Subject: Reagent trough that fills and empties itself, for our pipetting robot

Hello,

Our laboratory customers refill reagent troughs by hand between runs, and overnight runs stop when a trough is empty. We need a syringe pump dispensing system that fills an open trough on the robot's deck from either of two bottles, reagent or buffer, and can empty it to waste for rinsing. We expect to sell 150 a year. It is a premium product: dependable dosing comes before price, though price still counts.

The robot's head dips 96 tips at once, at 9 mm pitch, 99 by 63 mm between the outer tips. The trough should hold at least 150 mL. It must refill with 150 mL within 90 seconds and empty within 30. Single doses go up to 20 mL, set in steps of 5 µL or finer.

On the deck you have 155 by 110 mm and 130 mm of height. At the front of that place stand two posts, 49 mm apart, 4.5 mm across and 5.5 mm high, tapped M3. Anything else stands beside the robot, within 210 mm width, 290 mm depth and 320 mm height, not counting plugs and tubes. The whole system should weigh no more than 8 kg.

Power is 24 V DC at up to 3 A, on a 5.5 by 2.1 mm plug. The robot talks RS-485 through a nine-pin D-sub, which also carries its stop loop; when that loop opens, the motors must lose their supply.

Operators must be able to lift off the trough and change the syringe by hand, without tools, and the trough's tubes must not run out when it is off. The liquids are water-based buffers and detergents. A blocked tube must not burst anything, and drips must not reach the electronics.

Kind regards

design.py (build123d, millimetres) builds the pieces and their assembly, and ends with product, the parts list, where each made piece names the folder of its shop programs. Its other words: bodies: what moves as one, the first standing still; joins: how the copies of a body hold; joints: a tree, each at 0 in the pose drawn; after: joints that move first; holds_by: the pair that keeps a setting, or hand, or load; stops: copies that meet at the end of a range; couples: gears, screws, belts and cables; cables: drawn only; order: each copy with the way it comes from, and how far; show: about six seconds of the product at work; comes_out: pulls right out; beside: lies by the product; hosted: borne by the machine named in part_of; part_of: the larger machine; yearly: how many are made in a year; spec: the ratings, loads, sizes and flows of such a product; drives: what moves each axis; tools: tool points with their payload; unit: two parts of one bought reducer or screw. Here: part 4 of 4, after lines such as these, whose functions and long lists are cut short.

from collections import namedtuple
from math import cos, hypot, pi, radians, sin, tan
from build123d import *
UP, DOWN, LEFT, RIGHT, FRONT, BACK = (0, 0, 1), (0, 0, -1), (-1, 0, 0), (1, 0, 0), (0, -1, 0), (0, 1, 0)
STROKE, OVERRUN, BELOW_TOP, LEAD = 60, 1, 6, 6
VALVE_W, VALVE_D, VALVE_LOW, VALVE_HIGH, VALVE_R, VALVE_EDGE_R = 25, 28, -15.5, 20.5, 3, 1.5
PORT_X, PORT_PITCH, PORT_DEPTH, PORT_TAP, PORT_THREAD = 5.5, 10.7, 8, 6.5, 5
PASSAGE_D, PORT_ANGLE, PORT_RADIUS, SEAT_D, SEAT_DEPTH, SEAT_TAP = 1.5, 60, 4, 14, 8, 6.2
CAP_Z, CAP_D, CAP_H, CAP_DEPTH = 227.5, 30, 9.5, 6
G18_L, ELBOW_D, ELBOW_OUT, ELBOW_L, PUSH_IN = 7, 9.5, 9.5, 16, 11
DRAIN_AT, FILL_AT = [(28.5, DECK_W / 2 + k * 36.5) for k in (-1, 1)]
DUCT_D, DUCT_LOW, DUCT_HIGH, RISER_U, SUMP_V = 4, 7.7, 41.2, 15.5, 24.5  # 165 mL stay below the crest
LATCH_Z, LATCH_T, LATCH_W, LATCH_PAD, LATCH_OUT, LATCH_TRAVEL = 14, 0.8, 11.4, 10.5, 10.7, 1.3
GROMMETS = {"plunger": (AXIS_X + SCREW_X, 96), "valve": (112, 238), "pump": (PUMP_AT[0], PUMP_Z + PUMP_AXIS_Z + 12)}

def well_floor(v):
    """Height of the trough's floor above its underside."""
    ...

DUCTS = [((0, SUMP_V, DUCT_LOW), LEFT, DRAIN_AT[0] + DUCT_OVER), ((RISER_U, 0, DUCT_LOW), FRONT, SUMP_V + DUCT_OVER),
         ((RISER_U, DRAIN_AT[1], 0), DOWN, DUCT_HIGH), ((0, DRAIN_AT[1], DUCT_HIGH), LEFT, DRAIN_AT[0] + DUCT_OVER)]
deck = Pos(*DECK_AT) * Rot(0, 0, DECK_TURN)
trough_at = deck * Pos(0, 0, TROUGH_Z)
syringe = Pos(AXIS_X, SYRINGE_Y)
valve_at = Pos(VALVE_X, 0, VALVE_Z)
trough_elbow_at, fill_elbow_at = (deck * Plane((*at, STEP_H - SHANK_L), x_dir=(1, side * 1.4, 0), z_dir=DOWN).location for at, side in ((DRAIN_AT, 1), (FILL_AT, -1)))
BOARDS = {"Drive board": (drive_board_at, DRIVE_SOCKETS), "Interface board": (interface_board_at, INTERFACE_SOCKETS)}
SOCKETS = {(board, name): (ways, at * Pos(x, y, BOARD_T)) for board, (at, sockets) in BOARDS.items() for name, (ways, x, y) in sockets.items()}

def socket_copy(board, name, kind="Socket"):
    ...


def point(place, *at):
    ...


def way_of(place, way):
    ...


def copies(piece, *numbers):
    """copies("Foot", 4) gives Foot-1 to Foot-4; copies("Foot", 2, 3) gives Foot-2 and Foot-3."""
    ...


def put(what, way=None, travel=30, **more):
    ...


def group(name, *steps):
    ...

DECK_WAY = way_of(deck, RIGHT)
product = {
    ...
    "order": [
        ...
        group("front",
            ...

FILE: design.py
              put("@valve drive", BACK, 40), put(copies("Plate screw", 2), BACK, 15),
              put(copies("Bulkhead", 2), FRONT, 35), put(copies("Back nut", 2), BACK, 25), put(copies("Bulkhead nut", 2), FRONT, 15), put(copies("Bulkhead nut", 3, 4), BACK, 15),
              *[step for k, way in ((1, RIGHT), (2, LEFT)) for step in (group(f"bracket {k}", put(f"Cover bracket-{k}"), put(f"Bracket nut-{k}", way, 8)), put(f"@bracket {k}", BACK, 10))],
              put(copies("Bracket screw", 4), BACK, 10)),
        put("@front", path=[[0, 0, 40], [0, -120, 0]]), put(copies("Lip screw", 2), path=[[0, 40, 0], [0, 0, 270]]), put("Bonding screw-1", FRONT, 15), put("Floor screw-1", DOWN, 12),
        put("Hatch-1", DOWN, 10), put(copies("Hatch screw", 2), DOWN, 10),
        put("Supply jack-1", BACK, 20), put("Jack nut-1", FRONT, 15), put("Power switch-1", BACK, 25), put("Host socket-1", FRONT, 15), put(copies("Jack post", 2), BACK, 10),
        group("splash wall", put("Splash wall-1"), put(copies("Wall nut", 3), UP, 10), put(copies("Wall nut", 4, 6), FRONT, 10), put(copies("Standoff", 8), FRONT, 15), put(copies("Grommet", 3), FRONT, 10)),
        put("@splash wall", UP, 290), put(copies("Wall screw", 3), DOWN, 10), put(copies("Wall screw", 4, 6), BACK, 10),
        group("pump", put(["Drain pump-1", "Pump shaft-1"]), put(copies("Pump mount", 4), DOWN, 10), put("Drain elbow-1", LEFT, 12), put("Drain elbow-2", RIGHT, 12), put("Pump hood-1", UP, 30)),
        put("@pump", UP, 280), put(copies("Mount screw", 4), DOWN, 10),
        *[step for board, (_, sockets) in BOARDS.items() for step in (group(board.lower(), put(f"{board}-1"), put([socket_copy(board, name) for name in sockets], BACK, 10)), put(f"@{board.lower()}", BACK, 80))],
        put(copies("Board screw", 8), BACK, 80), put([socket_copy(*key, "Plug") for key in SOCKETS], BACK, 80), put([f"{name.capitalize()} lead seal-1" for name in GROMMETS], BACK, 15), put("Rear lid-1", BACK, 10), put(copies("Lid screw", 4), BACK, 10),
        group("cover", put("Cover-1"), put("Cover side-1", DOWN, 10)),
        put("@cover", UP, 290), put(copies("Cover screw", 6), LEFT, 10), put(copies("Cover screw", 7, 12), RIGHT, 10),
        group("deck unit",
              put("Base-1"), put("Locating pin-1", UP, 15), put(["Coupler-1", "Latch-1"], UP, 50), put(["Coupler-2", "Latch-2"], UP, 50), put(copies("Back nut", 3, 4), DOWN, 45),
              put(["Trough elbow-1", "Fill elbow-1"], DOWN, 45), put(copies("Deck screw", 2), path=[[0, 0, 11], [-15 * v for v in DECK_WAY]]),
              group("trough",
                    put("Trough-1"), *[put(f"Duct plug-{k + 1}", way_of(deck, way), 10) for k, (_, way, _) in enumerate(DUCTS)],
                    put(copies("Coupler insert", 2), DOWN, 12), put(copies("O-ring", 2), DOWN, 8)),
              put("@trough", UP, 25, aside={c: [LATCH_TRAVEL * v for v in DECK_WAY] for c in copies("Latch", 2)})),
        put("@deck unit", UP, 20),
    ],
    "show": [
        {"move": {"plunger": BELOW_TOP}, "seconds": 0.3}, {"move": {"valve": PORT_ANGLE}, "seconds": 0.3}, {"move": {"plunger": BELOW_TOP - STROKE}, "seconds": 1.6},
        {"move": {"valve": 0}, "seconds": 0.3}, {"move": {"plunger": 0}, "seconds": 1.6}, {"move": {"valve": -PORT_ANGLE, "drain pump": 1440}, "seconds": 0.8, "steady": True},
        {"move": {"valve": 0, "drain latch": LATCH_TRAVEL, "fill latch": LATCH_TRAVEL}, "seconds": 0.3}, {"move": {"trough": 20}, "seconds": 0.6}, {"move": {"trough": 0}, "seconds": 0.6},
        {"move": {"drain latch": 0, "fill latch": 0}, "seconds": 0.2},
    ],
    "part_of": "pipetting robot",
    "beside": ["Base-1"],  # the whole deck unit, which stands on the pipetting robot's deck at the end of its tubes
    "spec": {
        "grams": 6700,
        "volts": 24, "watts": 72,
        "work": [{"drive": "plunger", "by": "motor", "out": "plunger", "travel": STROKE, "newtons": 65, "rated": 100}],
        "loads": [{"on": "Plunger tip-1", "newtons": 300, "way": DOWN}],  # what the parts are worked out for; the stall gives 250 at most
        "flows": [
            {"of": "water", "bar": 7.2, "in": point(valve_at, PORT_X, -VALVE_D - 2, PORT_PITCH), "out": point(syringe, 0, 0, CAP_Z - BELOW_TOP / 2), "open": {"valve": PORT_ANGLE}, "shut": {"valve": 0}, "bore": 1.2},
            {"of": "water", "bar": 7.2, "in": point(syringe, 0, 0, CAP_Z - BELOW_TOP / 2), "out": point(valve_at, PORT_X, -VALVE_D - 2, 0), "open": {"valve": 0}, "shut": {"valve": PORT_ANGLE}, "bore": 1.2},
            {"of": "water", "in": point(fill_elbow_at, ELBOW_L - PUSH_IN - 1, 0, ELBOW_OUT), "out": point(trough_at, *FILL_AT, well_floor(FILL_AT[1]) - 2), "bore": 1},
            {"of": "water", "in": point(trough_at, DRAIN_AT[0], SUMP_V, well_floor(SUMP_V) - 4), "out": point(trough_at, *DRAIN_AT, DUCT_HIGH - 6), "bore": 3},  # over the gooseneck
            {"of": "water", "in": point(trough_at, *DRAIN_AT, DUCT_HIGH - 6), "out": point(trough_elbow_at, ELBOW_L - PUSH_IN - 1, 0, ELBOW_OUT), "bore": 2},  # and down through the coupling
        ],
    },
}
